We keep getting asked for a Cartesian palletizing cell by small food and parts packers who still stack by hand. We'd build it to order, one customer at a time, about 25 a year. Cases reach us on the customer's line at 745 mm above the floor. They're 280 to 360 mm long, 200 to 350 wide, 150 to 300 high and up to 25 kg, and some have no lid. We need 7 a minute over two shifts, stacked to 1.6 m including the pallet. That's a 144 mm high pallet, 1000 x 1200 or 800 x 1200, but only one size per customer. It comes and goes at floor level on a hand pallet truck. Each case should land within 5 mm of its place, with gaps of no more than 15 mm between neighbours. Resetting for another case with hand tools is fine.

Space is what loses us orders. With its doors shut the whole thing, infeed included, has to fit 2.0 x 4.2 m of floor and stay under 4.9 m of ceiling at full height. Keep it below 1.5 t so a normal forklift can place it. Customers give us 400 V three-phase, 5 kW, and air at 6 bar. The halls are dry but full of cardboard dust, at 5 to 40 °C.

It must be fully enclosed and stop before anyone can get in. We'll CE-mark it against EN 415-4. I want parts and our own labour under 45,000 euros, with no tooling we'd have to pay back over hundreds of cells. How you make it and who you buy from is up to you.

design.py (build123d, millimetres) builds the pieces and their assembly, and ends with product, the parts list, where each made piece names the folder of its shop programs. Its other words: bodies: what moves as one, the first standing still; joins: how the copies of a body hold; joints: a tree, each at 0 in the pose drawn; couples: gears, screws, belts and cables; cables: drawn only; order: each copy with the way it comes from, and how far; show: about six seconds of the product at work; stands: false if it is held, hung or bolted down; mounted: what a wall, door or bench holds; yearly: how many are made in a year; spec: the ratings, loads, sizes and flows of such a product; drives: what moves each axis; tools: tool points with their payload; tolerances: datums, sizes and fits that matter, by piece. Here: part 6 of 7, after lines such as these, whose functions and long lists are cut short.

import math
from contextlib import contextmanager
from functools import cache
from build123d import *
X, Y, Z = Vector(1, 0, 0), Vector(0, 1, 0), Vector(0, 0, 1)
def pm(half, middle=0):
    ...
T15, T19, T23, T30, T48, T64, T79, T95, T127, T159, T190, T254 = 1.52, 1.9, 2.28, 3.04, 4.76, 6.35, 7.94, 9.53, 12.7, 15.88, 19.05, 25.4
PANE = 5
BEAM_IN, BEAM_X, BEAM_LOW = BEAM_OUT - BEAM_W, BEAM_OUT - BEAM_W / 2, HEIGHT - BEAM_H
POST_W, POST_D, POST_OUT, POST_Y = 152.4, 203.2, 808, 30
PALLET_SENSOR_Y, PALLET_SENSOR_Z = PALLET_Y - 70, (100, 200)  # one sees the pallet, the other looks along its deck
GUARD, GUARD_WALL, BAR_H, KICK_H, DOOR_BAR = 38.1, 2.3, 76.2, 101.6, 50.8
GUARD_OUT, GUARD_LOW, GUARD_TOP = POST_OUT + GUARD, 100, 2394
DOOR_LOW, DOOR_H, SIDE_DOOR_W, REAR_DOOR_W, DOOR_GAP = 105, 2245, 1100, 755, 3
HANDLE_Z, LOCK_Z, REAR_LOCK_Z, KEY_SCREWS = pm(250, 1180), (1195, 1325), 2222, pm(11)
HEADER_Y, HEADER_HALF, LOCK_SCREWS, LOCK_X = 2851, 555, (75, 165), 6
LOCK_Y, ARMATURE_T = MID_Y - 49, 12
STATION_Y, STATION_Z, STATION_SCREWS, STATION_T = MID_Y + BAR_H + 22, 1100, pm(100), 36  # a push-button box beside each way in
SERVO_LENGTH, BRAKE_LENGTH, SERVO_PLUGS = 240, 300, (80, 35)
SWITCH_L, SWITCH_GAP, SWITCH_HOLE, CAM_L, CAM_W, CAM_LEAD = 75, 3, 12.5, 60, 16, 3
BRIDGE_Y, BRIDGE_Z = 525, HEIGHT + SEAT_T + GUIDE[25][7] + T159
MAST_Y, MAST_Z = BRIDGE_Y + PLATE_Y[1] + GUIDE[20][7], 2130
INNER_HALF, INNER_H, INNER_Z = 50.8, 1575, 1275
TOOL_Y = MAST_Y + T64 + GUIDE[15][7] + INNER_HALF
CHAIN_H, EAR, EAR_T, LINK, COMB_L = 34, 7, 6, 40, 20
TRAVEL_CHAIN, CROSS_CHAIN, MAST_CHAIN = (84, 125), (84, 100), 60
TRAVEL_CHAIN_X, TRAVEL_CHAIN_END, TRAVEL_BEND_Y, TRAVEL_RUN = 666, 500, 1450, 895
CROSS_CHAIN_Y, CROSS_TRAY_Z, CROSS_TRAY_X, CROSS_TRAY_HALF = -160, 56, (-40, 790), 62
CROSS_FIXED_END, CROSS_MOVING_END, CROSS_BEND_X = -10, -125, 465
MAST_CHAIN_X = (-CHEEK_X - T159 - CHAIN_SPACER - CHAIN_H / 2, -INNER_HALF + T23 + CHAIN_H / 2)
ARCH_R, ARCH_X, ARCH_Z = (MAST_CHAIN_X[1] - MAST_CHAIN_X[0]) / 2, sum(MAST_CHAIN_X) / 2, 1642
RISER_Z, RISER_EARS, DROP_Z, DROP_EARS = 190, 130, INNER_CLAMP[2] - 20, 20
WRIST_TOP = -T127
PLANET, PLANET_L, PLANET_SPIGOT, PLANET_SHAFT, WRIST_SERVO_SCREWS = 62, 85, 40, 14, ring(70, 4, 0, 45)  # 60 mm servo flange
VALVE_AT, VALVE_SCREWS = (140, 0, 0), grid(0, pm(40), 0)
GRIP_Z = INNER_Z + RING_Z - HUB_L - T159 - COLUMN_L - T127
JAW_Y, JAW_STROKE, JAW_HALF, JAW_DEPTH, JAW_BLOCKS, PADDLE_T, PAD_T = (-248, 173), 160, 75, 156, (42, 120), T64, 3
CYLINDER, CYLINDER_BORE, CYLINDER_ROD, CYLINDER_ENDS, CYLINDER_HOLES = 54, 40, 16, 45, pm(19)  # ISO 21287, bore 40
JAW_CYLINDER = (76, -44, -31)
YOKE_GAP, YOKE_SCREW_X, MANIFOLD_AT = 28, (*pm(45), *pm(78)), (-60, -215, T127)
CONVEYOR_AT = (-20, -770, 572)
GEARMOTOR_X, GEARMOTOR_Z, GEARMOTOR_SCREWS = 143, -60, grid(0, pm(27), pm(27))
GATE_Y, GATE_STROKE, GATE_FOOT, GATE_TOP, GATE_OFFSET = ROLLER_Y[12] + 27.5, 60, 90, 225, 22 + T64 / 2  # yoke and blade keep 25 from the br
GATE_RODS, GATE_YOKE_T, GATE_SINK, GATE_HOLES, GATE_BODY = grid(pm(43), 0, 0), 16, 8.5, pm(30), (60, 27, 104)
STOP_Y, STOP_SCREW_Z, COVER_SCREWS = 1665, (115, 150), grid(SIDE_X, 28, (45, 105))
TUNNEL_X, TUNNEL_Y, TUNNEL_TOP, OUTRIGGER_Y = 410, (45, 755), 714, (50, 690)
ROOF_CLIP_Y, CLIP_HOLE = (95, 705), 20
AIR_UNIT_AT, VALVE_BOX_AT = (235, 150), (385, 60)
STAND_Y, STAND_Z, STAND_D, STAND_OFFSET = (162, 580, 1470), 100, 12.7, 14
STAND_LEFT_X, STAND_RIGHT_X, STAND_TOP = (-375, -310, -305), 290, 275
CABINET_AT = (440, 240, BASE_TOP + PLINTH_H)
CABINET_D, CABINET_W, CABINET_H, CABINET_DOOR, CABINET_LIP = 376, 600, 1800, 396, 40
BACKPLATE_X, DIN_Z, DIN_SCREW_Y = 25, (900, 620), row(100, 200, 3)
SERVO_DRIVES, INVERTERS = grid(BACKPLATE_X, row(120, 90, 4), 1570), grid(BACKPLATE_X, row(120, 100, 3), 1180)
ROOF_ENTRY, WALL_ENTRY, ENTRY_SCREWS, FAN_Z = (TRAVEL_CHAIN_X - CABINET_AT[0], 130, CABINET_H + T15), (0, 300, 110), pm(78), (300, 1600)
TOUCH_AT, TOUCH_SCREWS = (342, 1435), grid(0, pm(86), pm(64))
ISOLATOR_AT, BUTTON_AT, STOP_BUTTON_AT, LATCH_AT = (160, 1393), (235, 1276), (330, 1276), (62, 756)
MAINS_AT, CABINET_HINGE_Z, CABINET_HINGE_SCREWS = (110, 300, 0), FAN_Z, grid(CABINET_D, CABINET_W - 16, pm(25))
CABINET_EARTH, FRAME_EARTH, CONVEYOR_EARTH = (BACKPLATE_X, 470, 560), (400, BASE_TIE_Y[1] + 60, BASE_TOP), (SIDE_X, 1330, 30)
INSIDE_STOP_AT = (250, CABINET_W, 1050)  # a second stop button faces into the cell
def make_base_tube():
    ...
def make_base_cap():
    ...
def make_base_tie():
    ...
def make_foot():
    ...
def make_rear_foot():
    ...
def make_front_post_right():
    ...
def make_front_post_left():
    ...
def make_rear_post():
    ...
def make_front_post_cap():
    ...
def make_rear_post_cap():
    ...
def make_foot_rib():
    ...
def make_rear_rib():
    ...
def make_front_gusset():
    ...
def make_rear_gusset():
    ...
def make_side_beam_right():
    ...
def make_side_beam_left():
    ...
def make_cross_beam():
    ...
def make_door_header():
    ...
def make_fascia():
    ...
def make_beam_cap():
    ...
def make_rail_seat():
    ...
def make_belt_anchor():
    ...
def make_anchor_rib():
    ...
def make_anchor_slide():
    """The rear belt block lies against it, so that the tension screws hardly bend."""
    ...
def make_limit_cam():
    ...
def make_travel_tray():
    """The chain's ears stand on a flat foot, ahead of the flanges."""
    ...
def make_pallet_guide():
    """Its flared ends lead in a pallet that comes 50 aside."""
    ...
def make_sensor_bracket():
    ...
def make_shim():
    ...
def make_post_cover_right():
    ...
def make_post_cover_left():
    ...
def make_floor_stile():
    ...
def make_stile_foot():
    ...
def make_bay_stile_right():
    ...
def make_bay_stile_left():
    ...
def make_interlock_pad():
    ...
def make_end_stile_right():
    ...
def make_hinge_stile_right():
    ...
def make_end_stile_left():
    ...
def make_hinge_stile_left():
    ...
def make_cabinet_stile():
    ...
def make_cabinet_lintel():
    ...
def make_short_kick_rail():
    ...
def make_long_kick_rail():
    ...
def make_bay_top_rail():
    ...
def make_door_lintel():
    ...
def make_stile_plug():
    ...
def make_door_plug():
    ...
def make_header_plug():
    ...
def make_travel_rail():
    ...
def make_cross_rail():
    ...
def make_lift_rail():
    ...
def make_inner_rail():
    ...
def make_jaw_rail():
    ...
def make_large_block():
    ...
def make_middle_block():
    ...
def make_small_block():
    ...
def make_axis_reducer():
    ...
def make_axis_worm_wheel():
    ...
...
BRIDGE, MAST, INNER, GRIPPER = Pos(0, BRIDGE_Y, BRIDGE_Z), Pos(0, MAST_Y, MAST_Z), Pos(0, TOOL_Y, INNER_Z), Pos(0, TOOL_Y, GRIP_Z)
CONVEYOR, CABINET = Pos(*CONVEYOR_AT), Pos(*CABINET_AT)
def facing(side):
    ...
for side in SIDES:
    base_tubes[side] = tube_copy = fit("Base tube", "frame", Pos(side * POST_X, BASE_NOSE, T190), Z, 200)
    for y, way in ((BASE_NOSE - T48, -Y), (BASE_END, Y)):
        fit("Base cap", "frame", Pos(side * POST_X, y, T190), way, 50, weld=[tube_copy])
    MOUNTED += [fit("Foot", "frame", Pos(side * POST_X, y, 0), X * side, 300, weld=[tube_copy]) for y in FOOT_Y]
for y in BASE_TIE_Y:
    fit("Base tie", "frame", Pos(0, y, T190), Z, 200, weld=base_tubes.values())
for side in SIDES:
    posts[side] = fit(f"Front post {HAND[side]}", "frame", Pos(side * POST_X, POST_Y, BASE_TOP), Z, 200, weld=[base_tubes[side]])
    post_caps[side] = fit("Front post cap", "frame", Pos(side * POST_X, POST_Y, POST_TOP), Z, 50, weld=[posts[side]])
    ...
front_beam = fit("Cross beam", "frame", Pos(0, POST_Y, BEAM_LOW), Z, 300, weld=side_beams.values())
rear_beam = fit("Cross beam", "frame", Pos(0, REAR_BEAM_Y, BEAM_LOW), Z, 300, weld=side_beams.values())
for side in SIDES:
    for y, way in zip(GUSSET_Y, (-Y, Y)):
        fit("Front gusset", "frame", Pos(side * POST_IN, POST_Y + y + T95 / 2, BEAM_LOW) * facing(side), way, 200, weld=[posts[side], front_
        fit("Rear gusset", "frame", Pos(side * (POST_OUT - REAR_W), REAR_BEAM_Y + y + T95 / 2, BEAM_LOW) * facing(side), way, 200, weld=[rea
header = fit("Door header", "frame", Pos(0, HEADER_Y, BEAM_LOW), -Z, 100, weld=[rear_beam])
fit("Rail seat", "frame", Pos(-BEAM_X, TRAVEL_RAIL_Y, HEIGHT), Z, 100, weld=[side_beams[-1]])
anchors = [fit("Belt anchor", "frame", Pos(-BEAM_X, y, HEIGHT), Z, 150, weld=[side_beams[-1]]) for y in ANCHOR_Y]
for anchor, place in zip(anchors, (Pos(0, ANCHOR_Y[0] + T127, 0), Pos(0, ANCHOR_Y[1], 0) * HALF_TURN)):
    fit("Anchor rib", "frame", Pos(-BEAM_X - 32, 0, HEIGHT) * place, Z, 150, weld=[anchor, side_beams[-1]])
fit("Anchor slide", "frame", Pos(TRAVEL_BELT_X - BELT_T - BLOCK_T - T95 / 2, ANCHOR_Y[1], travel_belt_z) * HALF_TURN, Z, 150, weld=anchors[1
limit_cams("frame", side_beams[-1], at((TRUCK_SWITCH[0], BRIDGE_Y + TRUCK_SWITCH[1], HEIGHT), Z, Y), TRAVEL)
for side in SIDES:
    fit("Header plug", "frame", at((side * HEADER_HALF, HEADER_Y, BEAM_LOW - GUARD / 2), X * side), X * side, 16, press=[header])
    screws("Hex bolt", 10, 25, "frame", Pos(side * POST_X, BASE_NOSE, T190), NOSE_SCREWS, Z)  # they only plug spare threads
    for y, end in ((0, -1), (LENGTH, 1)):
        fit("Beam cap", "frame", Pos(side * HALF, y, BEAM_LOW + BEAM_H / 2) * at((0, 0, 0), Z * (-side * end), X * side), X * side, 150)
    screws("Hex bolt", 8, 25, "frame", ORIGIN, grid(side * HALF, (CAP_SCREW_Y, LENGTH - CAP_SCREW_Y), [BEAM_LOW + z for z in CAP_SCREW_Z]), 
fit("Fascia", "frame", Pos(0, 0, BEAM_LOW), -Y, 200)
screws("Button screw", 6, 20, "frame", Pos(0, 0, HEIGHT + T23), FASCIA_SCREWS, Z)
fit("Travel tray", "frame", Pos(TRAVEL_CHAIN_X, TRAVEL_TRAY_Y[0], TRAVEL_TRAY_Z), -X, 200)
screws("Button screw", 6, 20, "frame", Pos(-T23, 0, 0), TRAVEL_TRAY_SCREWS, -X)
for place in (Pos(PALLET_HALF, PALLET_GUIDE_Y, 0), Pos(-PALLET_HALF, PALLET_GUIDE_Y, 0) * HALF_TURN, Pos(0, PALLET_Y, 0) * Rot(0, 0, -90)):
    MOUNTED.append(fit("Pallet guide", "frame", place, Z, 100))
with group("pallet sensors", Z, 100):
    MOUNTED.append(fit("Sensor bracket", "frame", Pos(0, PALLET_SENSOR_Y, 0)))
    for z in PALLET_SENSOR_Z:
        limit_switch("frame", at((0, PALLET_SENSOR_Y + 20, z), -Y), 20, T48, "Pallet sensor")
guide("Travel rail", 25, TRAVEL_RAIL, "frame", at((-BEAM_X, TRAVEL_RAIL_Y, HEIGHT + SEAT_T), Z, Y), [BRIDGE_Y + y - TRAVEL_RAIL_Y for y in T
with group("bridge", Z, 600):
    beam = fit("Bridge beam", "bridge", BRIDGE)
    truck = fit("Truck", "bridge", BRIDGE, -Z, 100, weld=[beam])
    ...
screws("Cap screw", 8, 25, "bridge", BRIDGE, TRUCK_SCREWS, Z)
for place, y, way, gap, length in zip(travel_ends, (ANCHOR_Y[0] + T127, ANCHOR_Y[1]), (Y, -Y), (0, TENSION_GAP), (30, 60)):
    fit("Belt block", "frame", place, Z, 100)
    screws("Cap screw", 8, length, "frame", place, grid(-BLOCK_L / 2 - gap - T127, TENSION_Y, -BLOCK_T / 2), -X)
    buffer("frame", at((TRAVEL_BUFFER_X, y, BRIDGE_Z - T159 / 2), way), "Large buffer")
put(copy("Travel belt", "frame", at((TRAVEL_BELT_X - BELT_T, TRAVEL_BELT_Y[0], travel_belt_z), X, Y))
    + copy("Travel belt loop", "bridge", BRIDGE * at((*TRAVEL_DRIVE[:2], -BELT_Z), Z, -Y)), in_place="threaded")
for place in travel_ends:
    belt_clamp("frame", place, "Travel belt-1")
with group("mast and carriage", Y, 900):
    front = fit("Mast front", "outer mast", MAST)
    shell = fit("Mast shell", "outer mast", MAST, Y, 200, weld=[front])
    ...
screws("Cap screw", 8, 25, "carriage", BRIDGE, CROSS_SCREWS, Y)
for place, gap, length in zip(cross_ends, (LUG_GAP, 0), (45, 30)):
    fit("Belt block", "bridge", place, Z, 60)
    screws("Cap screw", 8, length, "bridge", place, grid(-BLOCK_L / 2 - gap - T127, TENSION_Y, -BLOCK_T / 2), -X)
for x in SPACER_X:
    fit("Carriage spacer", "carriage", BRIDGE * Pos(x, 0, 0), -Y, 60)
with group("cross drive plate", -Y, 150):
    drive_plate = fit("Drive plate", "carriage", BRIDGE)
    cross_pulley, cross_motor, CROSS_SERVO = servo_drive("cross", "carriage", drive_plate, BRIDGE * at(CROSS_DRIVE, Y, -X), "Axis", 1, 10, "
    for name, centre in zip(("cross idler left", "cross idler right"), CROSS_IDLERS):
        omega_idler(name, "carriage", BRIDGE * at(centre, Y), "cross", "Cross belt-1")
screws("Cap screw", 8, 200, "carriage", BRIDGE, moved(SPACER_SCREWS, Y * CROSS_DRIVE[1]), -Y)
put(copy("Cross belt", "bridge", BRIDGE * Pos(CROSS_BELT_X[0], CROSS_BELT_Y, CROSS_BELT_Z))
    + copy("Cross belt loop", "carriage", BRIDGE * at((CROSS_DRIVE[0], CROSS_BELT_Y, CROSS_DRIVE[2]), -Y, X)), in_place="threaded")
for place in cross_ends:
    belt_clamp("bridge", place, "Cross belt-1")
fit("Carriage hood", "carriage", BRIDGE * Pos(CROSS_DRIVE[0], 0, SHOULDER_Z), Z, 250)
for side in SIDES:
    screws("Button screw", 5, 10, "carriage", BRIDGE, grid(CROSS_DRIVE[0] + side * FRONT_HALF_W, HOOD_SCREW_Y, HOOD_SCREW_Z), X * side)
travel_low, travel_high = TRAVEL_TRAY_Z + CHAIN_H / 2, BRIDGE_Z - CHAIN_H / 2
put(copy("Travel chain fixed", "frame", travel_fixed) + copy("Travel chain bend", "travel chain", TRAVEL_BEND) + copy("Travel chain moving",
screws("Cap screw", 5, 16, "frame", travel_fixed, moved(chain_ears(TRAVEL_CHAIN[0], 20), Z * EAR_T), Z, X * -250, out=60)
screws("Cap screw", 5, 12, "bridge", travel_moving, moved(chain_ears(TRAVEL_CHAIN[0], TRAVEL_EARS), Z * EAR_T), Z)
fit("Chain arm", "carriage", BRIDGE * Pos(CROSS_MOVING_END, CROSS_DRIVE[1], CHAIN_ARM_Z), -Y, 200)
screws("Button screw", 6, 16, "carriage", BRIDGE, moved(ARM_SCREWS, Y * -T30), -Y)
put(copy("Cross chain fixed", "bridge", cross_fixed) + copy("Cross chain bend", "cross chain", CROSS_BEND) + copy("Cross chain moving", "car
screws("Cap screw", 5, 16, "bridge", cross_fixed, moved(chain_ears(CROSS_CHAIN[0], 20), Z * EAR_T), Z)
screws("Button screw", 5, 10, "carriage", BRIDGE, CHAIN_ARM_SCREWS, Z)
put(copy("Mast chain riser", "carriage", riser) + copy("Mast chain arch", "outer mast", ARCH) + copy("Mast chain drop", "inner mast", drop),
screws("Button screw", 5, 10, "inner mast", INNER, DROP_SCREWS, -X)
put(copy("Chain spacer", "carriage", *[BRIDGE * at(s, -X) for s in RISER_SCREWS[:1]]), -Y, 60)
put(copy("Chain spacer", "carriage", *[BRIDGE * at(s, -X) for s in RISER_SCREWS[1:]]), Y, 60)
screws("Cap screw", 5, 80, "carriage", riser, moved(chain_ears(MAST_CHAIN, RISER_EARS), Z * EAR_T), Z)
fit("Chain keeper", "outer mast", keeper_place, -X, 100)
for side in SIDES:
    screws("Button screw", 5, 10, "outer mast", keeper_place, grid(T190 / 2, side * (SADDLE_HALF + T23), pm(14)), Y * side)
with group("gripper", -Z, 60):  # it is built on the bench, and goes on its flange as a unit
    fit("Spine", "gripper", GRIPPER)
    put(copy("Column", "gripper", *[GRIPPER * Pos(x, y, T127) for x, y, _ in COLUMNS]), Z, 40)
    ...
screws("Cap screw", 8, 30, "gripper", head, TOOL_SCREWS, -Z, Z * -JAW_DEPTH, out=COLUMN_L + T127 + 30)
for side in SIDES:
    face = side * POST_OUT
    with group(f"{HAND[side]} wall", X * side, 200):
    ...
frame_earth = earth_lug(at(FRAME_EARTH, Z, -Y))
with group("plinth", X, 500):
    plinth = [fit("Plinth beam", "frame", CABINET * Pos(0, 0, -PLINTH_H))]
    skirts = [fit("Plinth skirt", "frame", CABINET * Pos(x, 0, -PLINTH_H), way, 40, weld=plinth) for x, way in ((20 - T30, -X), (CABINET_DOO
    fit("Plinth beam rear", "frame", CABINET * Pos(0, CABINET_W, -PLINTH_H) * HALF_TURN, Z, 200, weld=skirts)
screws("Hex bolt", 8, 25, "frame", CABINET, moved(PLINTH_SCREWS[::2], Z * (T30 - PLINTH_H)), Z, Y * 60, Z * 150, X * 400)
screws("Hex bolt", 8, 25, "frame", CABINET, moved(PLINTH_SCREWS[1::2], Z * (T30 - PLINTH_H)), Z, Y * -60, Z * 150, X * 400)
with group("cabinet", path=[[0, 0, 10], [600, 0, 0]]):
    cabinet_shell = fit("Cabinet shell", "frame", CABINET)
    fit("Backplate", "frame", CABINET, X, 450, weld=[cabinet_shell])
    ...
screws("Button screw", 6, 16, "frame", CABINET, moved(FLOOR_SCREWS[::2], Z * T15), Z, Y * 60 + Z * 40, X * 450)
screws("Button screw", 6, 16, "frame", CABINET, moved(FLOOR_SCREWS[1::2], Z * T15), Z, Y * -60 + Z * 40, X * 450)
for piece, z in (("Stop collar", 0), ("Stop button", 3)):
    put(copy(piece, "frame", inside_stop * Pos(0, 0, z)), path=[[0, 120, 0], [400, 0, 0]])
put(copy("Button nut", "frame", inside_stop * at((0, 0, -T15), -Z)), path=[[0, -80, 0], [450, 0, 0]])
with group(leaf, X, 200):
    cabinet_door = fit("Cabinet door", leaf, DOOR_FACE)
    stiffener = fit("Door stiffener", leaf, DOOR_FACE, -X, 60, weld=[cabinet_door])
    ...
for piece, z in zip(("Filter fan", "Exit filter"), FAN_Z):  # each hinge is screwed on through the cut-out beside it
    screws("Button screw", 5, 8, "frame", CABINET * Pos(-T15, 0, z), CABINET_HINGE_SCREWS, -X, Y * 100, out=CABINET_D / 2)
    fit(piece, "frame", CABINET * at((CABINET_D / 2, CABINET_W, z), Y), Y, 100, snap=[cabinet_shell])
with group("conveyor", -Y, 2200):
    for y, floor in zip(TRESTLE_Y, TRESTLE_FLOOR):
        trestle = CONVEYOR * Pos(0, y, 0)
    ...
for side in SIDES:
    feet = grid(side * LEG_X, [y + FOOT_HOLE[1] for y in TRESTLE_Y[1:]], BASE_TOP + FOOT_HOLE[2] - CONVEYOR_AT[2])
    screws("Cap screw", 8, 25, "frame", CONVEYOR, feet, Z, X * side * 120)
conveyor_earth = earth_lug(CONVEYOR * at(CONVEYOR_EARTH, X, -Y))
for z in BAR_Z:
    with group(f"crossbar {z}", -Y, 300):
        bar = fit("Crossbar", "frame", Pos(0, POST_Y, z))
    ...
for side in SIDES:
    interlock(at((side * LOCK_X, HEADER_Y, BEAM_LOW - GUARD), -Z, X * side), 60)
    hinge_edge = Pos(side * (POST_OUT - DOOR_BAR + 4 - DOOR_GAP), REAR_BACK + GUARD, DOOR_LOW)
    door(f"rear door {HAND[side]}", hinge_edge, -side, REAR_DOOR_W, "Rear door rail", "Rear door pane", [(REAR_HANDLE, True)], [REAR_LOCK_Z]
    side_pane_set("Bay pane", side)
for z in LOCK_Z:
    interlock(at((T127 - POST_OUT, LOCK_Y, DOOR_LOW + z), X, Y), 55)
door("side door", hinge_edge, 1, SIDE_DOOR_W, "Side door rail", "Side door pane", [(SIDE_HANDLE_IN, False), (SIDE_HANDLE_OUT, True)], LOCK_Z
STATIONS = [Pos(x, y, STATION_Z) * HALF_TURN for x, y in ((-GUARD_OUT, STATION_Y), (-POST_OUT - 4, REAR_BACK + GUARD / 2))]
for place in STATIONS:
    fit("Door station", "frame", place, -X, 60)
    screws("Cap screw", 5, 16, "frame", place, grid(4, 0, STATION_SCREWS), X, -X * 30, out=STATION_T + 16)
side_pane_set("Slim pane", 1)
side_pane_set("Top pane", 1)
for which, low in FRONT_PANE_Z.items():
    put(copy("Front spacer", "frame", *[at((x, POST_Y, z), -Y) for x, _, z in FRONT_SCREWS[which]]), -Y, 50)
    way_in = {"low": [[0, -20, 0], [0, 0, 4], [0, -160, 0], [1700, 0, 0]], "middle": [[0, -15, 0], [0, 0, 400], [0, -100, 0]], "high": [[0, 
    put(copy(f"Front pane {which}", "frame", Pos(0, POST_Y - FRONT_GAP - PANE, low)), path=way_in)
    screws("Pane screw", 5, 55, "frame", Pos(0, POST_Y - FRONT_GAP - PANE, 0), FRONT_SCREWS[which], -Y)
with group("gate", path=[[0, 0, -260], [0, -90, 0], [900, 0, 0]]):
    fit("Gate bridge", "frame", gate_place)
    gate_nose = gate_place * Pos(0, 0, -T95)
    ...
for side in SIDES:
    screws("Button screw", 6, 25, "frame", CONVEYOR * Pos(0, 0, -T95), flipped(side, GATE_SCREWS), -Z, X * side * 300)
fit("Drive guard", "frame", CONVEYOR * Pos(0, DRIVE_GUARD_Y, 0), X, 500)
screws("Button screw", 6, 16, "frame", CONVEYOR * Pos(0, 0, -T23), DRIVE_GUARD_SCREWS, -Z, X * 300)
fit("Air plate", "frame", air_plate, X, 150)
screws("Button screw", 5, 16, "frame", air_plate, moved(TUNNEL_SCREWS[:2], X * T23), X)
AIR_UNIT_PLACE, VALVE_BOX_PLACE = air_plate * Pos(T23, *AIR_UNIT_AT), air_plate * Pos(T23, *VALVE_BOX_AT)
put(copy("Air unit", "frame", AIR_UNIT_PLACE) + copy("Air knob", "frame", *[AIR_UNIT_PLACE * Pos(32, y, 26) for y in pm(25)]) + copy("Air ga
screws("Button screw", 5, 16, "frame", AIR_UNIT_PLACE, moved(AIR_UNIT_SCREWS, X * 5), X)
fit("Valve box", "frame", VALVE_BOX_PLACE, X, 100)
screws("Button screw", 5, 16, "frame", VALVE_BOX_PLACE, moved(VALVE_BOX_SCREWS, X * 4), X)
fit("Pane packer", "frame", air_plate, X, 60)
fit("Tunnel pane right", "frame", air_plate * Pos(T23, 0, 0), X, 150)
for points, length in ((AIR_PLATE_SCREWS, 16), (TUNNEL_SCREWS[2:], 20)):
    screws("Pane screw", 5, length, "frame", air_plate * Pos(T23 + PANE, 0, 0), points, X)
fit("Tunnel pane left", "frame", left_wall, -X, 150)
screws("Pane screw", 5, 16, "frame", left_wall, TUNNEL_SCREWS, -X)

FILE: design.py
for side, x in zip((-1, 1), TUNNEL_WALLS):
    for y in ROOF_CLIP_Y:
        fit("Roof clip", "frame", CONVEYOR * Pos(x, y, TUNNEL_TOP) * facing(side), Z, 60)
    screws("Pane screw", 5, 16, "frame", CONVEYOR * Pos(x + side * PANE, 0, 0), CLIP_SCREWS, X * side)
fit("Tunnel roof", "frame", CONVEYOR * Pos(0, 0, TUNNEL_TOP), Z, 40)
screws("Pane screw", 5, 16, "frame", CONVEYOR * Pos(0, 0, TUNNEL_TOP + PANE), ROOF_SCREWS, Z)

# ================================================================ cables and hoses
CABLES = []
YELLOW, ORANGE, GREEN, SKY, JET, SLATE, EARTH = "#e3c417 rubber", "#f0a050 rubber", "#5aaa46 rubber", "#2f5fd0 rubber", "black rubber", "#77797c rubber", "green-yellow rubber"
LANE, LAYER = 9.5, 5


def run(body, datum, *corners, r=30, beside=(0, 0, 0)):
    """Stations along a line through corners, with a bend at each; a corner may be (point, radius, body). beside keeps a cable to one side of the line."""
    corners = [c if isinstance(c[0], (tuple, list, Vector)) else (c, r, body) for c in corners]
    points, side = [Vector(c[0]) for c in corners], Vector(beside)
    ways = [(b - a).normalized() for a, b in zip(points, points[1:])]
    stations = []

    def station(on, where, way):
        if not stations or (Vector(stations[-1][1]) - Vector(point(datum, where))).length > 2:
            stations.append([on, [round(v, 1) for v in point(datum, where)], [round(v, 3) for v in heading(datum, way)]])

    station(corners[0][2], points[0] + side, ways[0])
    for (_, radius, on), corner, before, after in zip(corners[1:], points[1:], ways, ways[1:]):
        turn = before.get_angle(after)
        back = radius * math.tan(math.radians(turn / 2))
        station(on, corner - before * back + side, before)
        side = side.rotate(Axis((0, 0, 0), before.cross(after)), turn)
        station(on, corner + after * back + side, after)
    station(corners[-1][2], points[-1] + side, ways[-1])
    return stations


def cable(d, finish, *runs):
    CABLES.append({"d": d, "finish": finish, "through": [station for stations in runs for station in stations]})


def plug_mouths(servo):
    """For the power and the encoder plug: the mouth, and the way out of it."""
    return [(Vector(point(servo, (0, high, z - long))), Vector(heading(servo, -Z))) for high, z, long in zip((46, 21), SERVO_PLUGS, (58, 44))]


# The loom leaves the cabinet's roof, passes the travel chain, runs along the bridge and passes the cross chain; cables drop out of it on the way.
# It is tied to the comb at each end of each chain, and to the slots in the inner mast; the ties are left off
LOOM_X, LOOM_Y, LOOM_START = TRAVEL_CHAIN_X, CABINET_AT[1] + ROOF_ENTRY[1], CABINET_AT[2] + CABINET_H - 10
TRAY_Y, TRAY_LOW, TRAY_HIGH = BRIDGE_Y + CROSS_CHAIN_Y, BRIDGE_Z + CROSS_TRAY_Z + CHAIN_H / 2, BRIDGE_Z + CHAIN_ARM_Z - CHAIN_H / 2
FACE_Y, FACE_Z, TURN_X = TRAY_Y + 80, TRAY_LOW + 80, -115
TO_BRIDGE = [((LOOM_X, LOOM_Y, travel_low), 70, "frame"), *[((LOOM_X, TRAVEL_BEND_Y + TRAVEL_CHAIN[1], z), TRAVEL_CHAIN[1], "travel chain") for z in (travel_low, travel_high)],
             ((LOOM_X, FACE_Y, travel_high), 50, "bridge"), ((LOOM_X, FACE_Y, FACE_Z), 65, "bridge")]
TO_CARRIAGE = [*TO_BRIDGE, ((TURN_X, FACE_Y, FACE_Z), 56, "bridge"), ((TURN_X, TRAY_Y, TRAY_LOW), 56, "bridge"),
               *[((CROSS_BEND_X + CROSS_CHAIN[1], TRAY_Y, z), CROSS_CHAIN[1], "cross chain") for z in (TRAY_LOW, TRAY_HIGH)]]


def loom(source, lane, layer, to_carriage=True):
    """From a socket in the cabinet (or from the air line behind it) to the middle of the bridge, or to the end of the cross chain."""
    beside = Vector(lane * LANE, layer * LAYER, 0)
    x, y = ROOF_ENTRY[0] + beside.X, ROOF_ENTRY[1] + beside.Y
    if source:
        lead, start = run("frame", CABINET, source, (300, *source[1:]), (300, source[1], 1670), (x, y, 1735), (x, y, 1775), r=28), LOOM_START
    else:
        lead, start = run("frame", CABINET, (-15, 160, 1700), (-15, 160, 1900), (x, y, 1990), (x, y, 2080), r=60), 2310
    end = ((CROSS_MOVING_END, TRAY_Y, TRAY_HIGH), 0, "carriage") if to_carriage else ((0, FACE_Y, FACE_Z), 0, "bridge")
    return lead + run("frame", ORIGIN, (LOOM_X, LOOM_Y, start), *(TO_CARRIAGE if to_carriage else TO_BRIDGE), end, beside=beside)


def onward(body, stations, *corners, r=30):
    """Goes on from the last station: straight for the length of a bend, then through corners."""
    last, way = Vector(stations[-1][1]), Vector(stations[-1][2])
    return stations + run(body, ORIGIN, tuple(last), tuple(last + way * (r + 8)), *[tuple(c) for c in corners], r=r)[1:]


def drive_socket(axis, k):
    x, y, z = SERVO_DRIVES[axis]
    return (x + DRIVE_SIZE[0] + 10, y + (8, -8)[k], z - (30, 70)[k])


def plc_socket(k):
    return (BACKPLATE_X + 90, 80 + 10 * k, DIN_Z[0])


MOTOR_LEADS = ((9, ORANGE), (7, GREEN))
for k, ((d, finish), (mouth, out)) in enumerate(zip(MOTOR_LEADS, plug_mouths(TRAVEL_SERVO))):
    cable(d, finish, onward("bridge", loom(drive_socket(0, k), 3 - k, 1, False), mouth + out * 70, mouth, r=60))
for k, ((d, finish), (mouth, out)) in enumerate(zip(MOTOR_LEADS, plug_mouths(CROSS_SERVO))):
    cable(d, finish, onward("carriage", loom(drive_socket(1, k), (-1, 1)[k], 1), (-310, 390 + 10 * k, BRIDGE_Z + 375), (-392, 390 + 10 * k, BRIDGE_Z + 445), (-345, mouth.Y, mouth.Z), mouth, r=40))
PAST_CARRIAGE = (-285, 640, TRAY_HIGH)
for k, ((d, finish), (mouth, out)) in enumerate(zip(MOTOR_LEADS, plug_mouths(LIFT_SERVO_AT))):
    cable(d, finish, onward("carriage", loom(drive_socket(2, k), (2, 3)[k], -1), Vector(PAST_CARRIAGE) - X * (24 + 12 * k), (-455 - 12 * k, 900, mouth.Z), (-455 - 12 * k, mouth.Y, mouth.Z), mouth))

WRIST_SOCKET_Z, VALVE_TOP, ARCH_TOP = INNER_Z + WRIST_TOP + PLANET_L + WRIST_SERVO_L + 14, INNER_Z + WRIST_TOP + 62, MAST_Z + ARCH_Z + ARCH_R


def down_the_mast(stations, y):
    """Past the carriage, up the riser, over the arch and down inside the inner mast."""
    (riser_x, drop_x), y, low = MAST_CHAIN_X, TOOL_Y + y, BRIDGE_Z + RISER_Z - 55
    stations = onward("carriage", stations, PAST_CARRIAGE, (PAST_CARRIAGE[0], y, TRAY_HIGH), (PAST_CARRIAGE[0], y, low), (riser_x, y, low), (riser_x, y, low + 60))
    return stations[:-1] + run("carriage", ORIGIN, tuple(stations[-1][1]), *[((x, y, ARCH_TOP), ARCH_R, "outer mast") for x in MAST_CHAIN_X], ((drop_x, y, INNER_Z + DROP_Z), 0, "inner mast"))


for k, (d, finish) in enumerate(((7, ORANGE), (6, GREEN))):
    y, x = (-5, 5)[k], (-7, 7)[k]
    cable(d, finish, down_the_mast(loom(drive_socket(3, k), (0, 1)[k], (1, -1)[k]), y),
          run("inner mast", Pos(0, TOOL_Y, WRIST_SOCKET_Z), (MAST_CHAIN_X[1], y, 220), (MAST_CHAIN_X[1], y, 160), (x, 0, 50), (x, 0, 0)))
for d, source, lane, y, end in ((7, plc_socket(0), -1, -15, (-14, VALVE_TOP)), (8, None, -2, 15, (16, VALVE_TOP - 20))):
    cable(d, SKY, down_the_mast(loom(source, lane, -1), y),
          run("inner mast", Pos(0, TOOL_Y, INNER_Z), (MAST_CHAIN_X[1], y, 520), (MAST_CHAIN_X[1], y, 440), (75, y, 300), (75, y, 150), (VALVE_AT[0], end[0], 80), (VALVE_AT[0], end[0], end[1] - INNER_Z), r=40))

truck_switch, cross_switch, lift_switch = (Vector(point(BRIDGE, tip)) + way * SWITCH_L for tip, way in ((TRUCK_SWITCH, Z), (PLATE_SWITCH, Y), (CHEEK_SWITCH, -X)))
cable(5, JET, onward("bridge", loom(plc_socket(1), -3, 1, False), (-100, BRIDGE_Y - 6, BRIDGE_Z + 185), (-792, BRIDGE_Y - 6, BRIDGE_Z + 185), (-792, 600, truck_switch.Z + 30),
                     (-792, 800, truck_switch.Z + 30), truck_switch + Z * 30, truck_switch, r=16))
cable(5, JET, onward("carriage", loom(plc_socket(2), -2, 1), Vector(PAST_CARRIAGE) - X * 48, cross_switch + Vector(-100, 36, 0), cross_switch + Y * 36, cross_switch, r=16))
cable(5, JET, onward("carriage", loom(plc_socket(3), 0, -1), Vector(PAST_CARRIAGE) - X * 12, (PAST_CARRIAGE[0] - 12, lift_switch.Y, lift_switch.Z), lift_switch, r=16))

# Two tubes and the lead of the reed switches make a slack coil round the wrist; the check valve feeds both jaw cylinders.
for d, k, start, end in ((6, 0, (180, -14), (MANIFOLD_AT[0] - 10, MANIFOLD_AT[1], T127 + 36)), (6, 1, (180, 14), (MANIFOLD_AT[0] + 10, MANIFOLD_AT[1], T127 + 36)), (4, 2, (160, 0), (-10, MANIFOLD_AT[1] + 50, T127))):
    port_z, coil_z, coil_r = INNER_Z + WRIST_TOP + (7 if k < 2 else 28) - GRIP_Z, 178 - 8 * k, 125
    coil = [("inner mast" if a < 200 else "gripper", coil_r * math.cos(math.radians(a)), coil_r * math.sin(math.radians(a)), coil_z - a / 14, math.radians(a)) for a in range(90, 600, 60)]
    cable(d, JET, run("inner mast", GRIPPER, (*start, port_z), (205, start[1], port_z), (205, start[1], coil_z), (150, 80, coil_z), r=19),
          [[body, [round(v, 1) for v in point(GRIPPER, (x, y, z))], [round(-math.sin(a), 3), round(math.cos(a), 3), 0]] for body, x, y, z, a in coil],
          run("gripper", GRIPPER, (end[0] - 5, -150, 110), (*end[:2], 100), end, r=19))
for side, port_x, port_z in ((-1, -38, T127 + 20), (1, 22, T127 + 30)):
    for k, y in enumerate(pm(12, MANIFOLD_AT[1])):
        out, port = (-170, 145)[side > 0] + 10 * side * (1 - k), (side * (JAW_CYLINDER[0] + CYLINDER / 2 + 12), JAW_CYLINDER[1] + (JAW_STROKE + CYLINDER_ENDS - 10, 10)[k], JAW_CYLINDER[2])
        cable(6, SKY, run("gripper", GRIPPER, (MANIFOLD_AT[0] + port_x, y, port_z), (out, y, port_z), (out, *port[1:]), port, r=24))

# In the cabinet
SOCKETS = {"isolator in": (115, 152, 1372), "isolator out": (115, 169, 1372), "breaker": (100, 170, 620), "filter": (125, 470, 1130), "contactor 1": (120, 440, 900), "contactor 2": (120, 495, 900),
           "supply breaker": (100, 110, 620), "inverter breaker": (100, 445, 620), "fuses": (125, 500, 620),
           "supply": (150, 360, 900), "plc": (115, 200, 900), "relay": (140, 290, 900), "terminals": (75, 330, 620), "resistor": (80, 490, 1490)}
DRIVE_PLUGS, INVERTER_PLUGS = {"mains": (0, -10), "bus": (-8, -45), "24 V": (8, -55), "stop": (8, -78)}, {"mains": (0, -30), "bus": (-10, -10), "stop": (10, -10)}
for unit, places, size, plugs in (("drive", SERVO_DRIVES, DRIVE_SIZE, DRIVE_PLUGS), ("inverter", INVERTERS, INVERTER_SIZE, INVERTER_PLUGS)):
    SOCKETS |= {f"{unit} {k} {plug}": (x + size[0] + 10, y + across, z + up) for k, (x, y, z) in enumerate(places) for plug, (across, up) in plugs.items()}
ALL_DRIVES, ALL_INVERTERS = [f"drive {k}" for k in range(len(SERVO_DRIVES))], [f"inverter {k}" for k in range(len(INVERTERS))]


def looped(d, finish, *sockets):
    return [(d, finish, a, b) for a, b in zip(sockets, sockets[1:])]


def plugs_of(units, plug):
    return [f"{unit} {plug}" for unit in units]


WIRING = [*looped(8, JET, "isolator out", "breaker", "filter", "contactor 1", "contactor 2", *plugs_of(ALL_DRIVES[::-1], "mains")),
          *looped(7, JET, "contactor 2", "inverter breaker", *plugs_of(ALL_INVERTERS[::-1], "mains")),
          *looped(6, JET, "breaker", "supply breaker", "supply"), (6, JET, "drive 2 mains", "resistor"),
          *looped(5, SKY, "supply", "fuses", *plugs_of(ALL_DRIVES[::-1], "24 V")), *[(5, SKY, "fuses", load) for load in ("plc", "relay", "terminals")],
          *looped(5, GREEN, "plc", *plugs_of(ALL_DRIVES + ALL_INVERTERS[::-1], "bus")), (7, SLATE, "plc", "terminals"),
          *looped(5, YELLOW, "relay", *plugs_of(ALL_DRIVES + ALL_INVERTERS[::-1], "stop")), *[(5, YELLOW, "relay", load) for load in ("contactor 1", "contactor 2", "plc", "terminals")]]
for k, (d, finish, *ends) in enumerate(WIRING):
    a, b = (SOCKETS[e] for e in ends)
    front = max(a[0], b[0], 175) + 30 + 9 * (k % 4)
    cable(d, finish, run("frame", CABINET, a, (front, *a[1:]), (front, *b[1:]), b, r=25))
cable(13, JET, run("frame", CABINET, (*MAINS_AT[:2], -CABINET_AT[2]), (*MAINS_AT[:2], 200), (215, 152, 480), (215, *SOCKETS["isolator in"][1:]), SOCKETS["isolator in"], r=45))
cable(5, SKY, run("frame", CABINET, SOCKETS["fuses"], (230, *SOCKETS["fuses"][1:]), (230, 480, FAN_Z[0] + 58), (230, CABINET_W - 60, FAN_Z[0] + 58), r=25))
cable(5, SLATE, run("frame", CABINET, SOCKETS["relay"], (INSIDE_STOP_AT[0], *SOCKETS["relay"][1:]), (INSIDE_STOP_AT[0], 400, INSIDE_STOP_AT[2]), tuple(Vector(INSIDE_STOP_AT) - Y * 17), r=25))
for k, (source, end) in enumerate((("plc", (CABINET_DOOR - 38, *TOUCH_AT)), ("relay", (CABINET_DOOR - 20, *STOP_BUTTON_AT)), ("relay", (CABINET_DOOR - 20, *BUTTON_AT)))):
    x, y, z = SOCKETS[source]
    cable(5, SLATE, run("frame", CABINET, (x, y, z), (280 + 7 * k, y, z), (280 + 7 * k, 520, 960), ((330 + 7 * k, 520, 1200), 30, "cabinet door"), ((325, *end[1:]), 20, "cabinet door"), (end, 0, "cabinet door")))

# Door interlocks and door stations, looped on one multicore cable: two stop channels in series, the magnets' supply, and the request and reset buttons
lock_z, side_lock = BEAM_LOW - GUARD - 23, (T127 + 23 - POST_OUT, LOCK_Y + 180)
round_corner = lambda side: [(side * (LOCK_X + 180), HEADER_Y, lock_z), (side * 690, HEADER_Y, lock_z), (side * 690, HEADER_Y, 2235), (side * 690, 2710, 2235), (side * 745, 2640, BEAM_LOW - 4)]
entry = (LOOM_X + 48, LOOM_Y)
cable(5, JET, run("frame", ORIGIN, *round_corner(1), (745, LOOM_Y, BEAM_LOW - 4), (*entry, 2150), (*entry, 1930), (760, 440, 1850), (760, 530, 1105), tuple(point(CABINET, SOCKETS["relay"])), r=20))
cable(5, JET, run("frame", ORIGIN, *[(side * 160, HEADER_Y, lock_z - z) for side, z in ((1, 23), (1, 55), (-1, 55), (-1, 23))], r=20))
cable(5, JET, run("frame", ORIGIN, *round_corner(-1), (-745, side_lock[1] + 50, BEAM_LOW - 4), (side_lock[0], side_lock[1] + 50, DOOR_LOW + LOCK_Z[1] + 10), (*side_lock, DOOR_LOW + LOCK_Z[1] + 10), r=20))
cable(5, JET, run("frame", ORIGIN, *[(side_lock[0], side_lock[1] + y, DOOR_LOW + z) for y, z in ((0, LOCK_Z[1] - 10), (30, LOCK_Z[1] - 10), (30, LOCK_Z[0]), (0, LOCK_Z[0]))], r=20))
side_station, rear_station = (Vector(point(place, (STATION_T / 2, 0, -110))) for place in STATIONS)
cable(5, JET, run("frame", ORIGIN, (side_lock[0], side_lock[1], DOOR_LOW + LOCK_Z[0] - 10), (side_lock[0], side_lock[1] + 40, DOOR_LOW + LOCK_Z[0] - 10), (side_lock[0], side_lock[1] + 40, GUARD_LOW - 20),
                  (side_station.X, side_station.Y, GUARD_LOW - 20), tuple(side_station), r=20))
cable(5, JET, run("frame", ORIGIN, (-LOCK_X - 180, HEADER_Y - 12, lock_z), (-700, HEADER_Y - 12, lock_z), (-700, HEADER_Y - 12, GUARD_LOW - 20), (-700, rear_station.Y, GUARD_LOW - 20),
                  (rear_station.X, rear_station.Y, GUARD_LOW - 20), tuple(rear_station), r=15))


# To the conveyor: through the cabinet's back wall, and along the right side of the conveyor
def through_wall(source, lane):
    x, y, z = source
    return run("frame", CABINET, source, (260, y, z), (260, WALL_ENTRY[1] + lane, WALL_ENTRY[2]), (-40, WALL_ENTRY[1] + lane, WALL_ENTRY[2]))


def on_conveyor(*points):
    return [point(CONVEYOR, p) for p in points]


SIDE_LANE_Z, BOX_FOOT = 58, Vector(TUNNEL_X + T23 + 33, VALVE_BOX_AT[0], VALVE_BOX_AT[1] - 52)
for k, y in enumerate(MOTOR_Y.values()):
    box = (GEARMOTOR_X + 55, y - 79, GEARMOTOR_Z - 150)
    way = [(300, 1130, -150), (261, 1000, SIDE_LANE_Z), (261, 470, SIDE_LANE_Z), (262, box[1], -100), (262, *box[1:])] if k == 0 else [(270, *box[1:])]
    x, y, z = INVERTERS[k]
    cable(9, SLATE, onward("frame", through_wall((x + INVERTER_SIZE[0] + 10, y, z - 55), (-45, -10, 40)[k]), *on_conveyor(*way, box), r=28))
for k, z in enumerate(PALLET_SENSOR_Z):
    tail = (0, PALLET_SENSOR_Y + 20 - SWITCH_L, z)
    cable(4, JET, onward("frame", through_wall(SOCKETS["terminals"], 28 + 5 * k), (372, 660 + 6 * k, 110), (372, 1020, 110), (372, 1100, 5), (0, 1280 - 6 * k, 5), (0, 1280 - 6 * k, z), tail, r=20))
cable(4, JET, run("frame", AIR_UNIT_PLACE, (45, 50, 18), (45, 125, 18), (45, 125, -38), r=15))
box_way = lambda x, y: [(x, 1000, SIDE_LANE_Z), (x, y, SIDE_LANE_Z), (x, y, -35), (BOX_FOOT.X, y, -35), (BOX_FOOT.X, y, BOX_FOOT.Z)]
cable(8, SLATE, onward("frame", through_wall(SOCKETS["terminals"], -30), *on_conveyor((315, 1130, -150), *box_way(270, 415)), r=25))
cable(8, SKY, run("frame", ORIGIN, *[tuple(p) for p in on_conveyor(*box_way(279, 400)[:0:-1], (279, 1040, SIDE_LANE_Z), (445, 1170, SIDE_LANE_Z))], tuple(point(CABINET, (-15, 160, 1700))), r=25))
cable(8, SKY, run("frame", AIR_UNIT_PLACE, (32, 68, 0), (32, 150, 0), (32, 150, -38), r=30))
for k, y in enumerate(STAND_Y):
    cell, lane_y = (STAND_RIGHT_X - 28, y + STAND_OFFSET), 350 + 8 * k
    cable(4, JET, run("frame", CONVEYOR, (*cell, STAND_TOP - 50), (*cell, 68), (cell[0] - 6, lane_y, 68), (cell[0] - 6, lane_y, -20), (BOX_FOOT.X + 15, lane_y, -20), (BOX_FOOT.X + 15, lane_y, BOX_FOOT.Z), r=14))
for k, z in enumerate((-10, 10 - GATE_BODY[2])):
    port, x = (GATE_BODY[0] + 12, GATE_Y - GATE_OFFSET, z - T95), BOX_FOOT.X - 18
    cable(6, SKY, run("frame", CONVEYOR, (x, 375 + 12 * k, BOX_FOOT.Z), (x, 375 + 12 * k, -22 - 10 * k), (x, port[1], -22 - 10 * k), (140, *port[1:]), port, r=20))

# Protective earth: the mains cable's core goes to the lug on the backplate, which carries the earth terminals; from them, wires go to the door, the frame and the conveyor
lug_end = Vector(CABINET_EARTH) + Vector(LUG_END[2], 0, -LUG_END[0])
cable(5, EARTH, run("frame", CABINET, (*MAINS_AT[:2], -CABINET_AT[2]), (*MAINS_AT[:2], 120), (60, 400, 400), tuple(lug_end - Z * 60), tuple(lug_end), r=20))
door_lug = Vector(point(Pos(-CABINET.position) * door_earth, LUG_END))
cable(5, EARTH, run("frame", CABINET, SOCKETS["terminals"], (300, *SOCKETS["terminals"][1:]), (300, 520, 570), ((door_lug.X, 520, door_lug.Z), 30, "cabinet door"), (door_lug, 0, "cabinet door")))
for lug, lane, way in ((frame_earth, 20, [(385, 660, 260)]), (conveyor_earth, 8, on_conveyor((300, 1200, -100)))):
    cable(5, EARTH, onward("frame", through_wall(SOCKETS["terminals"], lane), *way, point(lug, Vector(LUG_END) + X * 50), point(lug, LUG_END), r=20))

PICK_TRAVEL = CONVEYOR_AT[1] + STOP_Y - TOOL_Y - JAW_Y[1] + PAD_T  # the fixed pad then lies over the end stop, whatever the case's length


if __name__ == "__main__":
    assembly = Compound(children=[
        *[place * make_base_tube() for place in PLACES["Base tube"]],  # Base tube
        *[place * make_base_cap() for place in PLACES["Base cap"]],  # Base cap
        *[place * make_foot() for place in PLACES["Foot"]],  # Foot
        *[place * make_base_tie() for place in PLACES["Base tie"]],  # Base tie
        *[place * make_front_post_right() for place in PLACES["Front post right"]],  # Front post right
        *[place * make_front_post_cap() for place in PLACES["Front post cap"]],  # Front post cap
        *[place * make_foot_rib() for place in PLACES["Foot rib"]],  # Foot rib
        *[place * make_rear_foot() for place in PLACES["Rear foot"]],  # Rear foot
        *[place * make_rear_post() for place in PLACES["Rear post"]],  # Rear post
        *[place * make_rear_post_cap() for place in PLACES["Rear post cap"]],  # Rear post cap
        *[place * make_rear_rib() for place in PLACES["Rear rib"]],  # Rear rib
        *[place * make_side_beam_right() for place in PLACES["Side beam right"]],  # Side beam right
        *[place * make_front_post_left() for place in PLACES["Front post left"]],  # Front post left
        *[place * make_side_beam_left() for place in PLACES["Side beam left"]],  # Side beam left
        *[place * make_cross_beam() for place in PLACES["Cross beam"]],  # Cross beam
        *[place * make_front_gusset() for place in PLACES["Front gusset"]],  # Front gusset
        *[place * make_rear_gusset() for place in PLACES["Rear gusset"]],  # Rear gusset
        *[place * make_door_header() for place in PLACES["Door header"]],  # Door header
        *[place * make_rail_seat() for place in PLACES["Rail seat"]],  # Rail seat
        *[place * make_belt_anchor() for place in PLACES["Belt anchor"]],  # Belt anchor
        *[place * make_anchor_rib() for place in PLACES["Anchor rib"]],  # Anchor rib
        *[place * make_anchor_slide() for place in PLACES["Anchor slide"]],  # Anchor slide
        *[place * make_limit_cam() for place in PLACES["Limit cam"]],  # Limit cam
        *[place * make_header_plug() for place in PLACES["Header plug"]],  # Header plug
        *[place * make_beam_cap() for place in PLACES["Beam cap"]],  # Beam cap
        *[place * make_fascia() for place in PLACES["Fascia"]],  # Fascia
        *[place * make_travel_tray() for place in PLACES["Travel tray"]],  # Travel tray
        *[place * make_pallet_guide() for place in PLACES["Pallet guide"]],  # Pallet guide
        *[place * make_sensor_bracket() for place in PLACES["Sensor bracket"]],  # Sensor bracket
        *[place * make_pallet_sensor() for place in PLACES["Pallet sensor"]],  # Pallet sensor
        *[place * make_thin_nut() for place in PLACES["Thin nut"]],  # Thin nut
        *[place * make_travel_rail() for place in PLACES["Travel rail"]],  # Travel rail
        *[place * make_large_block() for place in PLACES["Large block"]],  # Large block
        *[place * make_bridge_beam() for place in PLACES["Bridge beam"]],  # Bridge beam
        *[place * make_truck() for place in PLACES["Truck"]],  # Truck
        *[place * make_truck_wing() for place in PLACES["Truck wing"]],  # Truck wing
        *[place * make_bridge_cap() for place in PLACES["Bridge cap"]],  # Bridge cap
        *[place * make_end_plate() for place in PLACES["End plate"]],  # End plate
        *[place * make_striker() for place in PLACES["Striker"]],  # Striker
        *[place * make_cross_seat() for place in PLACES["Cross seat"]],  # Cross seat
        *[place * make_tension_lug() for place in PLACES["Tension lug"]],  # Tension lug
        *[place * make_tray_bracket() for place in PLACES["Tray bracket"]],  # Tray bracket
        *[place * make_cross_tray() for place in PLACES["Cross tray"]],  # Cross tray
        *[place * make_cross_rail() for place in PLACES["Cross rail"]],  # Cross rail
        *[place * make_dowel() for place in PLACES["Dowel"]],  # Dowel
        *[place * make_wheel() for place in PLACES["Wheel"]],  # Wheel
        *[place * make_wheel_axle() for place in PLACES["Wheel axle"]],  # Wheel axle
        *[place * make_axis_reducer() for place in PLACES["Axis reducer"]],  # Axis reducer
        *[place * make_axis_worm_wheel() for place in PLACES["Axis worm wheel"]],  # Axis worm wheel
        *[place * make_axis_worm() for place in PLACES["Axis worm"]],  # Axis worm
        *[place * make_axis_stator() for place in PLACES["Axis stator"]],  # Axis stator
        *[place * make_axis_rotor() for place in PLACES["Axis rotor"]],  # Axis rotor
        *[place * make_axis_servo_flange() for place in PLACES["Axis servo flange"]],  # Axis servo flange
        *[place * make_axis_power_plug() for place in PLACES["Axis power plug"]],  # Axis power plug
        *[place * make_axis_encoder_plug() for place in PLACES["Axis encoder plug"]],  # Axis encoder plug
        *[place * make_drive_shaft() for place in PLACES["Drive shaft"]],  # Drive shaft
        *[place * make_hub_key() for place in PLACES["Hub key"]],  # Hub key
        *[place * make_end_washer() for place in PLACES["End washer"]],  # End washer
        *[place * make_shaft_bearing_outer_ring() for place in PLACES["Shaft bearing outer ring"]],  # Shaft bearing outer ring
        *[place * make_shaft_bearing_inner_ring() for place in PLACES["Shaft bearing inner ring"]],  # Shaft bearing inner ring
        *[place * make_pulley_spacer() for place in PLACES["Pulley spacer"]],  # Pulley spacer
        *[place * make_seat_key() for place in PLACES["Seat key"]],  # Seat key
        *[place * make_pulley() for place in PLACES["Pulley"]],  # Pulley
        *[place * make_idler_collar() for place in PLACES["Idler collar"]],  # Idler collar
        *[place * make_idler() for place in PLACES["Idler"]],  # Idler
        *[place * make_bearing_outer_ring() for place in PLACES["Bearing outer ring"]],  # Bearing outer ring
        *[place * make_bearing_inner_ring() for place in PLACES["Bearing inner ring"]],  # Bearing inner ring
        *[place * make_idler_sleeve() for place in PLACES["Idler sleeve"]],  # Idler sleeve
        *[place * make_apron() for place in PLACES["Apron"]],  # Apron
        *[place * make_limit_switch() for place in PLACES["Limit switch"]],  # Limit switch
        *[place * make_belt_block() for place in PLACES["Belt block"]],  # Belt block
        *[place * make_large_buffer() for place in PLACES["Large buffer"]],  # Large buffer
        *[place * make_travel_belt() for place in PLACES["Travel belt"]],  # Travel belt
        *[place * make_travel_belt_loop() for place in PLACES["Travel belt loop"]],  # Travel belt loop
        *[place * make_belt_clamp() for place in PLACES["Belt clamp"]],  # Belt clamp
        *[place * make_mast_front() for place in PLACES["Mast front"]],  # Mast front
        *[place * make_mast_shell() for place in PLACES["Mast shell"]],  # Mast shell
        *[place * make_mast_cap() for place in PLACES["Mast cap"]],  # Mast cap
        *[place * make_rack_seat() for place in PLACES["Rack seat"]],  # Rack seat
        *[place * make_stop_lug() for place in PLACES["Stop lug"]],  # Stop lug
        *[place * make_stop_rib() for place in PLACES["Stop rib"]],  # Stop rib
        *[place * make_jack_lug() for place in PLACES["Jack lug"]],  # Jack lug
        *[place * make_saddle_web() for place in PLACES["Saddle web"]],  # Saddle web
        *[place * make_chain_saddle() for place in PLACES["Chain saddle"]],  # Chain saddle
        *[place * make_keeper_bar() for place in PLACES["Keeper bar"]],  # Keeper bar
        *[place * make_inner_front() for place in PLACES["Inner front"]],  # Inner front
        *[place * make_inner_shell() for place in PLACES["Inner shell"]],  # Inner shell
        *[place * make_mast_foot() for place in PLACES["Mast foot"]],  # Mast foot
        *[place * make_catch_lug() for place in PLACES["Catch lug"]],  # Catch lug
        *[place * make_belt_pad() for place in PLACES["Belt pad"]],  # Belt pad
        *[place * make_inner_rail() for place in PLACES["Inner rail"]],  # Inner rail
        *[place * make_small_block() for place in PLACES["Small block"]],  # Small block
        *[place * make_wrist_plate() for place in PLACES["Wrist plate"]],  # Wrist plate
        *[place * make_planetary_housing() for place in PLACES["Planetary housing"]],  # Planetary housing
        *[place * make_planet_carrier() for place in PLACES["Planet carrier"]],  # Planet carrier
        *[place * make_sun_shaft() for place in PLACES["Sun shaft"]],  # Sun shaft
        *[place * make_wrist_stator() for place in PLACES["Wrist stator"]],  # Wrist stator
        *[place * make_wrist_rotor() for place in PLACES["Wrist rotor"]],  # Wrist rotor
        *[place * make_wrist_housing() for place in PLACES["Wrist housing"]],  # Wrist housing
        *[place * make_wrist_outer_ring() for place in PLACES["Wrist outer ring"]],  # Wrist outer ring
        *[place * make_wrist_inner_ring() for place in PLACES["Wrist inner ring"]],  # Wrist inner ring
        *[place * make_wrist_hub() for place in PLACES["Wrist hub"]],  # Wrist hub
        *[place * make_gripper_valve() for place in PLACES["Gripper valve"]],  # Gripper valve
        *[place * make_catch_block() for place in PLACES["Catch block"]],  # Catch block
        *[place * make_buffer() for place in PLACES["Buffer"]],  # Buffer
        *[place * make_fork_nut_plate() for place in PLACES["Fork nut plate"]],  # Fork nut plate
        *[place * make_pulley_fork() for place in PLACES["Pulley fork"]],  # Pulley fork
        *[place * make_mast_pulley() for place in PLACES["Mast pulley"]],  # Mast pulley
        *[place * make_jack_nut() for place in PLACES["Jack nut"]],  # Jack nut
        *[place * make_mast_belt() for place in PLACES["Mast belt"]],  # Mast belt
        *[place * make_lift_rail() for place in PLACES["Lift rail"]],  # Lift rail
        *[place * make_middle_block() for place in PLACES["Middle block"]],  # Middle block
        *[place * make_rack() for place in PLACES["Rack"]],  # Rack
        *[place * make_carriage_plate() for place in PLACES["Carriage plate"]],  # Carriage plate
        *[place * make_tapped_belt_clamp() for place in PLACES["Tapped belt clamp"]],  # Tapped belt clamp
        *[place * make_cheek_right() for place in PLACES["Cheek right"]],  # Cheek right
        *[place * make_cheek_left() for place in PLACES["Cheek left"]],  # Cheek left
        *[place * make_lift_plate() for place in PLACES["Lift plate"]],  # Lift plate
        *[place * make_lift_reducer() for place in PLACES["Lift reducer"]],  # Lift reducer
        *[place * make_lift_worm_wheel() for place in PLACES["Lift worm wheel"]],  # Lift worm wheel
        *[place * make_lift_worm() for place in PLACES["Lift worm"]],  # Lift worm
        *[place * make_lift_stator() for place in PLACES["Lift stator"]],  # Lift stator
        *[place * make_lift_rotor() for place in PLACES["Lift rotor"]],  # Lift rotor
        *[place * make_lift_servo_flange() for place in PLACES["Lift servo flange"]],  # Lift servo flange
        *[place * make_lift_power_plug() for place in PLACES["Lift power plug"]],  # Lift power plug
        *[place * make_lift_encoder_plug() for place in PLACES["Lift encoder plug"]],  # Lift encoder plug
        *[place * make_pinion() for place in PLACES["Pinion"]],  # Pinion
        *[place * make_carriage_spacer() for place in PLACES["Carriage spacer"]],  # Carriage spacer
        *[place * make_drive_plate() for place in PLACES["Drive plate"]],  # Drive plate
        *[place * make_cross_belt() for place in PLACES["Cross belt"]],  # Cross belt
        *[place * make_cross_belt_loop() for place in PLACES["Cross belt loop"]],  # Cross belt loop
        *[place * make_carriage_hood() for place in PLACES["Carriage hood"]],  # Carriage hood
        *[place * make_travel_chain_fixed() for place in PLACES["Travel chain fixed"]],  # Travel chain fixed
        *[place * make_travel_chain_bend() for place in PLACES["Travel chain bend"]],  # Travel chain bend
        *[place * make_travel_chain_moving() for place in PLACES["Travel chain moving"]],  # Travel chain moving
        *[place * make_chain_arm() for place in PLACES["Chain arm"]],  # Chain arm
        *[place * make_cross_chain_fixed() for place in PLACES["Cross chain fixed"]],  # Cross chain fixed
        *[place * make_cross_chain_bend() for place in PLACES["Cross chain bend"]],  # Cross chain bend
        *[place * make_cross_chain_moving() for place in PLACES["Cross chain moving"]],  # Cross chain moving
        *[place * make_mast_chain_riser() for place in PLACES["Mast chain riser"]],  # Mast chain riser
        *[place * make_mast_chain_arch() for place in PLACES["Mast chain arch"]],  # Mast chain arch
        *[place * make_mast_chain_drop() for place in PLACES["Mast chain drop"]],  # Mast chain drop
        *[place * make_chain_spacer() for place in PLACES["Chain spacer"]],  # Chain spacer
        *[place * make_chain_keeper() for place in PLACES["Chain keeper"]],  # Chain keeper
        *[place * make_spine() for place in PLACES["Spine"]],  # Spine
        *[place * make_column() for place in PLACES["Column"]],  # Column
        *[place * make_jaw_rail() for place in PLACES["Jaw rail"]],  # Jaw rail
        *[place * make_yoke() for place in PLACES["Yoke"]],  # Yoke
        *[place * make_jaw_cylinder() for place in PLACES["Jaw cylinder"]],  # Jaw cylinder
        *[place * make_jaw_piston() for place in PLACES["Jaw piston"]],  # Jaw piston
        *[place * make_jaw_carrier() for place in PLACES["Jaw carrier"]],  # Jaw carrier
        *[place * make_jaw_anchor() for place in PLACES["Jaw anchor"]],  # Jaw anchor
        *[place * make_paddle() for place in PLACES["Paddle"]],  # Paddle
        *[place * make_jaw_pad() for place in PLACES["Jaw pad"]],  # Jaw pad
        *[place * make_stop_rod() for place in PLACES["Stop rod"]],  # Stop rod
        *[place * make_stop_nut() for place in PLACES["Stop nut"]],  # Stop nut
        *[place * make_check_valve() for place in PLACES["Check valve"]],  # Check valve
        *[place * make_head_plate() for place in PLACES["Head plate"]],  # Head plate
        *[place * make_centring_bush() for place in PLACES["Centring bush"]],  # Centring bush
        *[place * make_tool_dowel() for place in PLACES["Tool dowel"]],  # Tool dowel
        *[place * make_post_cover_right() for place in PLACES["Post cover right"]],  # Post cover right
        *[place * make_cabinet_lintel() for place in PLACES["Cabinet lintel"]],  # Cabinet lintel
        *[place * make_cabinet_stile() for place in PLACES["Cabinet stile"]],  # Cabinet stile
        *[place * make_short_kick_rail() for place in PLACES["Short kick rail"]],  # Short kick rail
        *[place * make_floor_stile() for place in PLACES["Floor stile"]],  # Floor stile
        *[place * make_stile_foot() for place in PLACES["Stile foot"]],  # Stile foot
        *[place * make_bay_stile_right() for place in PLACES["Bay stile right"]],  # Bay stile right
        *[place * make_long_kick_rail() for place in PLACES["Long kick rail"]],  # Long kick rail
        *[place * make_bay_top_rail() for place in PLACES["Bay top rail"]],  # Bay top rail
        *[place * make_end_stile_right() for place in PLACES["End stile right"]],  # End stile right
        *[place * make_stile_plug() for place in PLACES["Stile plug"]],  # Stile plug
        *[place * make_shim() for place in PLACES["Shim"]],  # Shim
        *[place * make_hinge_stile_right() for place in PLACES["Hinge stile right"]],  # Hinge stile right
        *[place * make_door_plug() for place in PLACES["Door plug"]],  # Door plug
        *[place * make_post_cover_left() for place in PLACES["Post cover left"]],  # Post cover left
        *[place * make_door_lintel() for place in PLACES["Door lintel"]],  # Door lintel
        *[place * make_bay_stile_left() for place in PLACES["Bay stile left"]],  # Bay stile left
        *[place * make_end_stile_left() for place in PLACES["End stile left"]],  # End stile left
        *[place * make_interlock_pad() for place in PLACES["Interlock pad"]],  # Interlock pad
        *[place * make_hinge_stile_left() for place in PLACES["Hinge stile left"]],  # Hinge stile left
        *[place * make_earth_lug() for place in PLACES["Earth lug"]],  # Earth lug
        *[place * make_plinth_beam() for place in PLACES["Plinth beam"]],  # Plinth beam
        *[place * make_plinth_skirt() for place in PLACES["Plinth skirt"]],  # Plinth skirt
        *[place * make_plinth_beam_rear() for place in PLACES["Plinth beam rear"]],  # Plinth beam rear
        *[place * make_cabinet_shell() for place in PLACES["Cabinet shell"]],  # Cabinet shell
        *[place * make_backplate() for place in PLACES["Backplate"]],  # Backplate
        *[place * make_cabinet_floor() for place in PLACES["Cabinet floor"]],  # Cabinet floor
        *[place * make_cabinet_sill() for place in PLACES["Cabinet sill"]],  # Cabinet sill
        *[place * make_cabinet_roof() for place in PLACES["Cabinet roof"]],  # Cabinet roof
        *[place * make_cable_entry() for place in PLACES["Cable entry"]],  # Cable entry
        *[place * make_mains_gland() for place in PLACES["Mains gland"]],  # Mains gland
        *[place * make_stop_collar() for place in PLACES["Stop collar"]],  # Stop collar
        *[place * make_stop_button() for place in PLACES["Stop button"]],  # Stop button
        *[place * make_button_nut() for place in PLACES["Button nut"]],  # Button nut
        *[place * make_gland_nut() for place in PLACES["Gland nut"]],  # Gland nut
        *[place * make_servo_drive() for place in PLACES["Servo drive"]],  # Servo drive
        *[place * make_inverter() for place in PLACES["Inverter"]],  # Inverter
        *[place * make_mains_filter() for place in PLACES["Mains filter"]],  # Mains filter
        *[place * make_braking_resistor() for place in PLACES["Braking resistor"]],  # Braking resistor
        *[place * make_isolator() for place in PLACES["Isolator"]],  # Isolator
        *[place * make_din_rail() for place in PLACES["Din rail"]],  # Din rail
        *[place * make_plc() for place in PLACES["Plc"]],  # Plc
        *[place * make_safety_relay() for place in PLACES["Safety relay"]],  # Safety relay
        *[place * make_power_supply() for place in PLACES["Power supply"]],  # Power supply
        *[place * make_contactor() for place in PLACES["Contactor"]],  # Contactor
        *[place * make_breaker() for place in PLACES["Breaker"]],  # Breaker
        *[place * make_terminal_strip() for place in PLACES["Terminal strip"]],  # Terminal strip
        *[place * make_branch_breaker() for place in PLACES["Branch breaker"]],  # Branch breaker
        *[place * make_fuse_module() for place in PLACES["Fuse module"]],  # Fuse module
        *[place * make_cabinet_door() for place in PLACES["Cabinet door"]],  # Cabinet door
        *[place * make_door_stiffener() for place in PLACES["Door stiffener"]],  # Door stiffener
        *[place * make_seal_stile() for place in PLACES["Seal stile"]],  # Seal stile
        *[place * make_seal_rail() for place in PLACES["Seal rail"]],  # Seal rail
        *[place * make_cabinet_hinge_pin() for place in PLACES["Cabinet hinge pin"]],  # Cabinet hinge pin
        *[place * make_cabinet_hinge_leaf() for place in PLACES["Cabinet hinge leaf"]],  # Cabinet hinge leaf
        *[place * make_door_seal() for place in PLACES["Door seal"]],  # Door seal
        *[place * make_touch_panel() for place in PLACES["Touch panel"]],  # Touch panel

        *[place * make_touch_screen() for place in PLACES["Touch screen"]],  # Touch screen
        *[place * make_isolator_handle() for place in PLACES["Isolator handle"]],  # Isolator handle
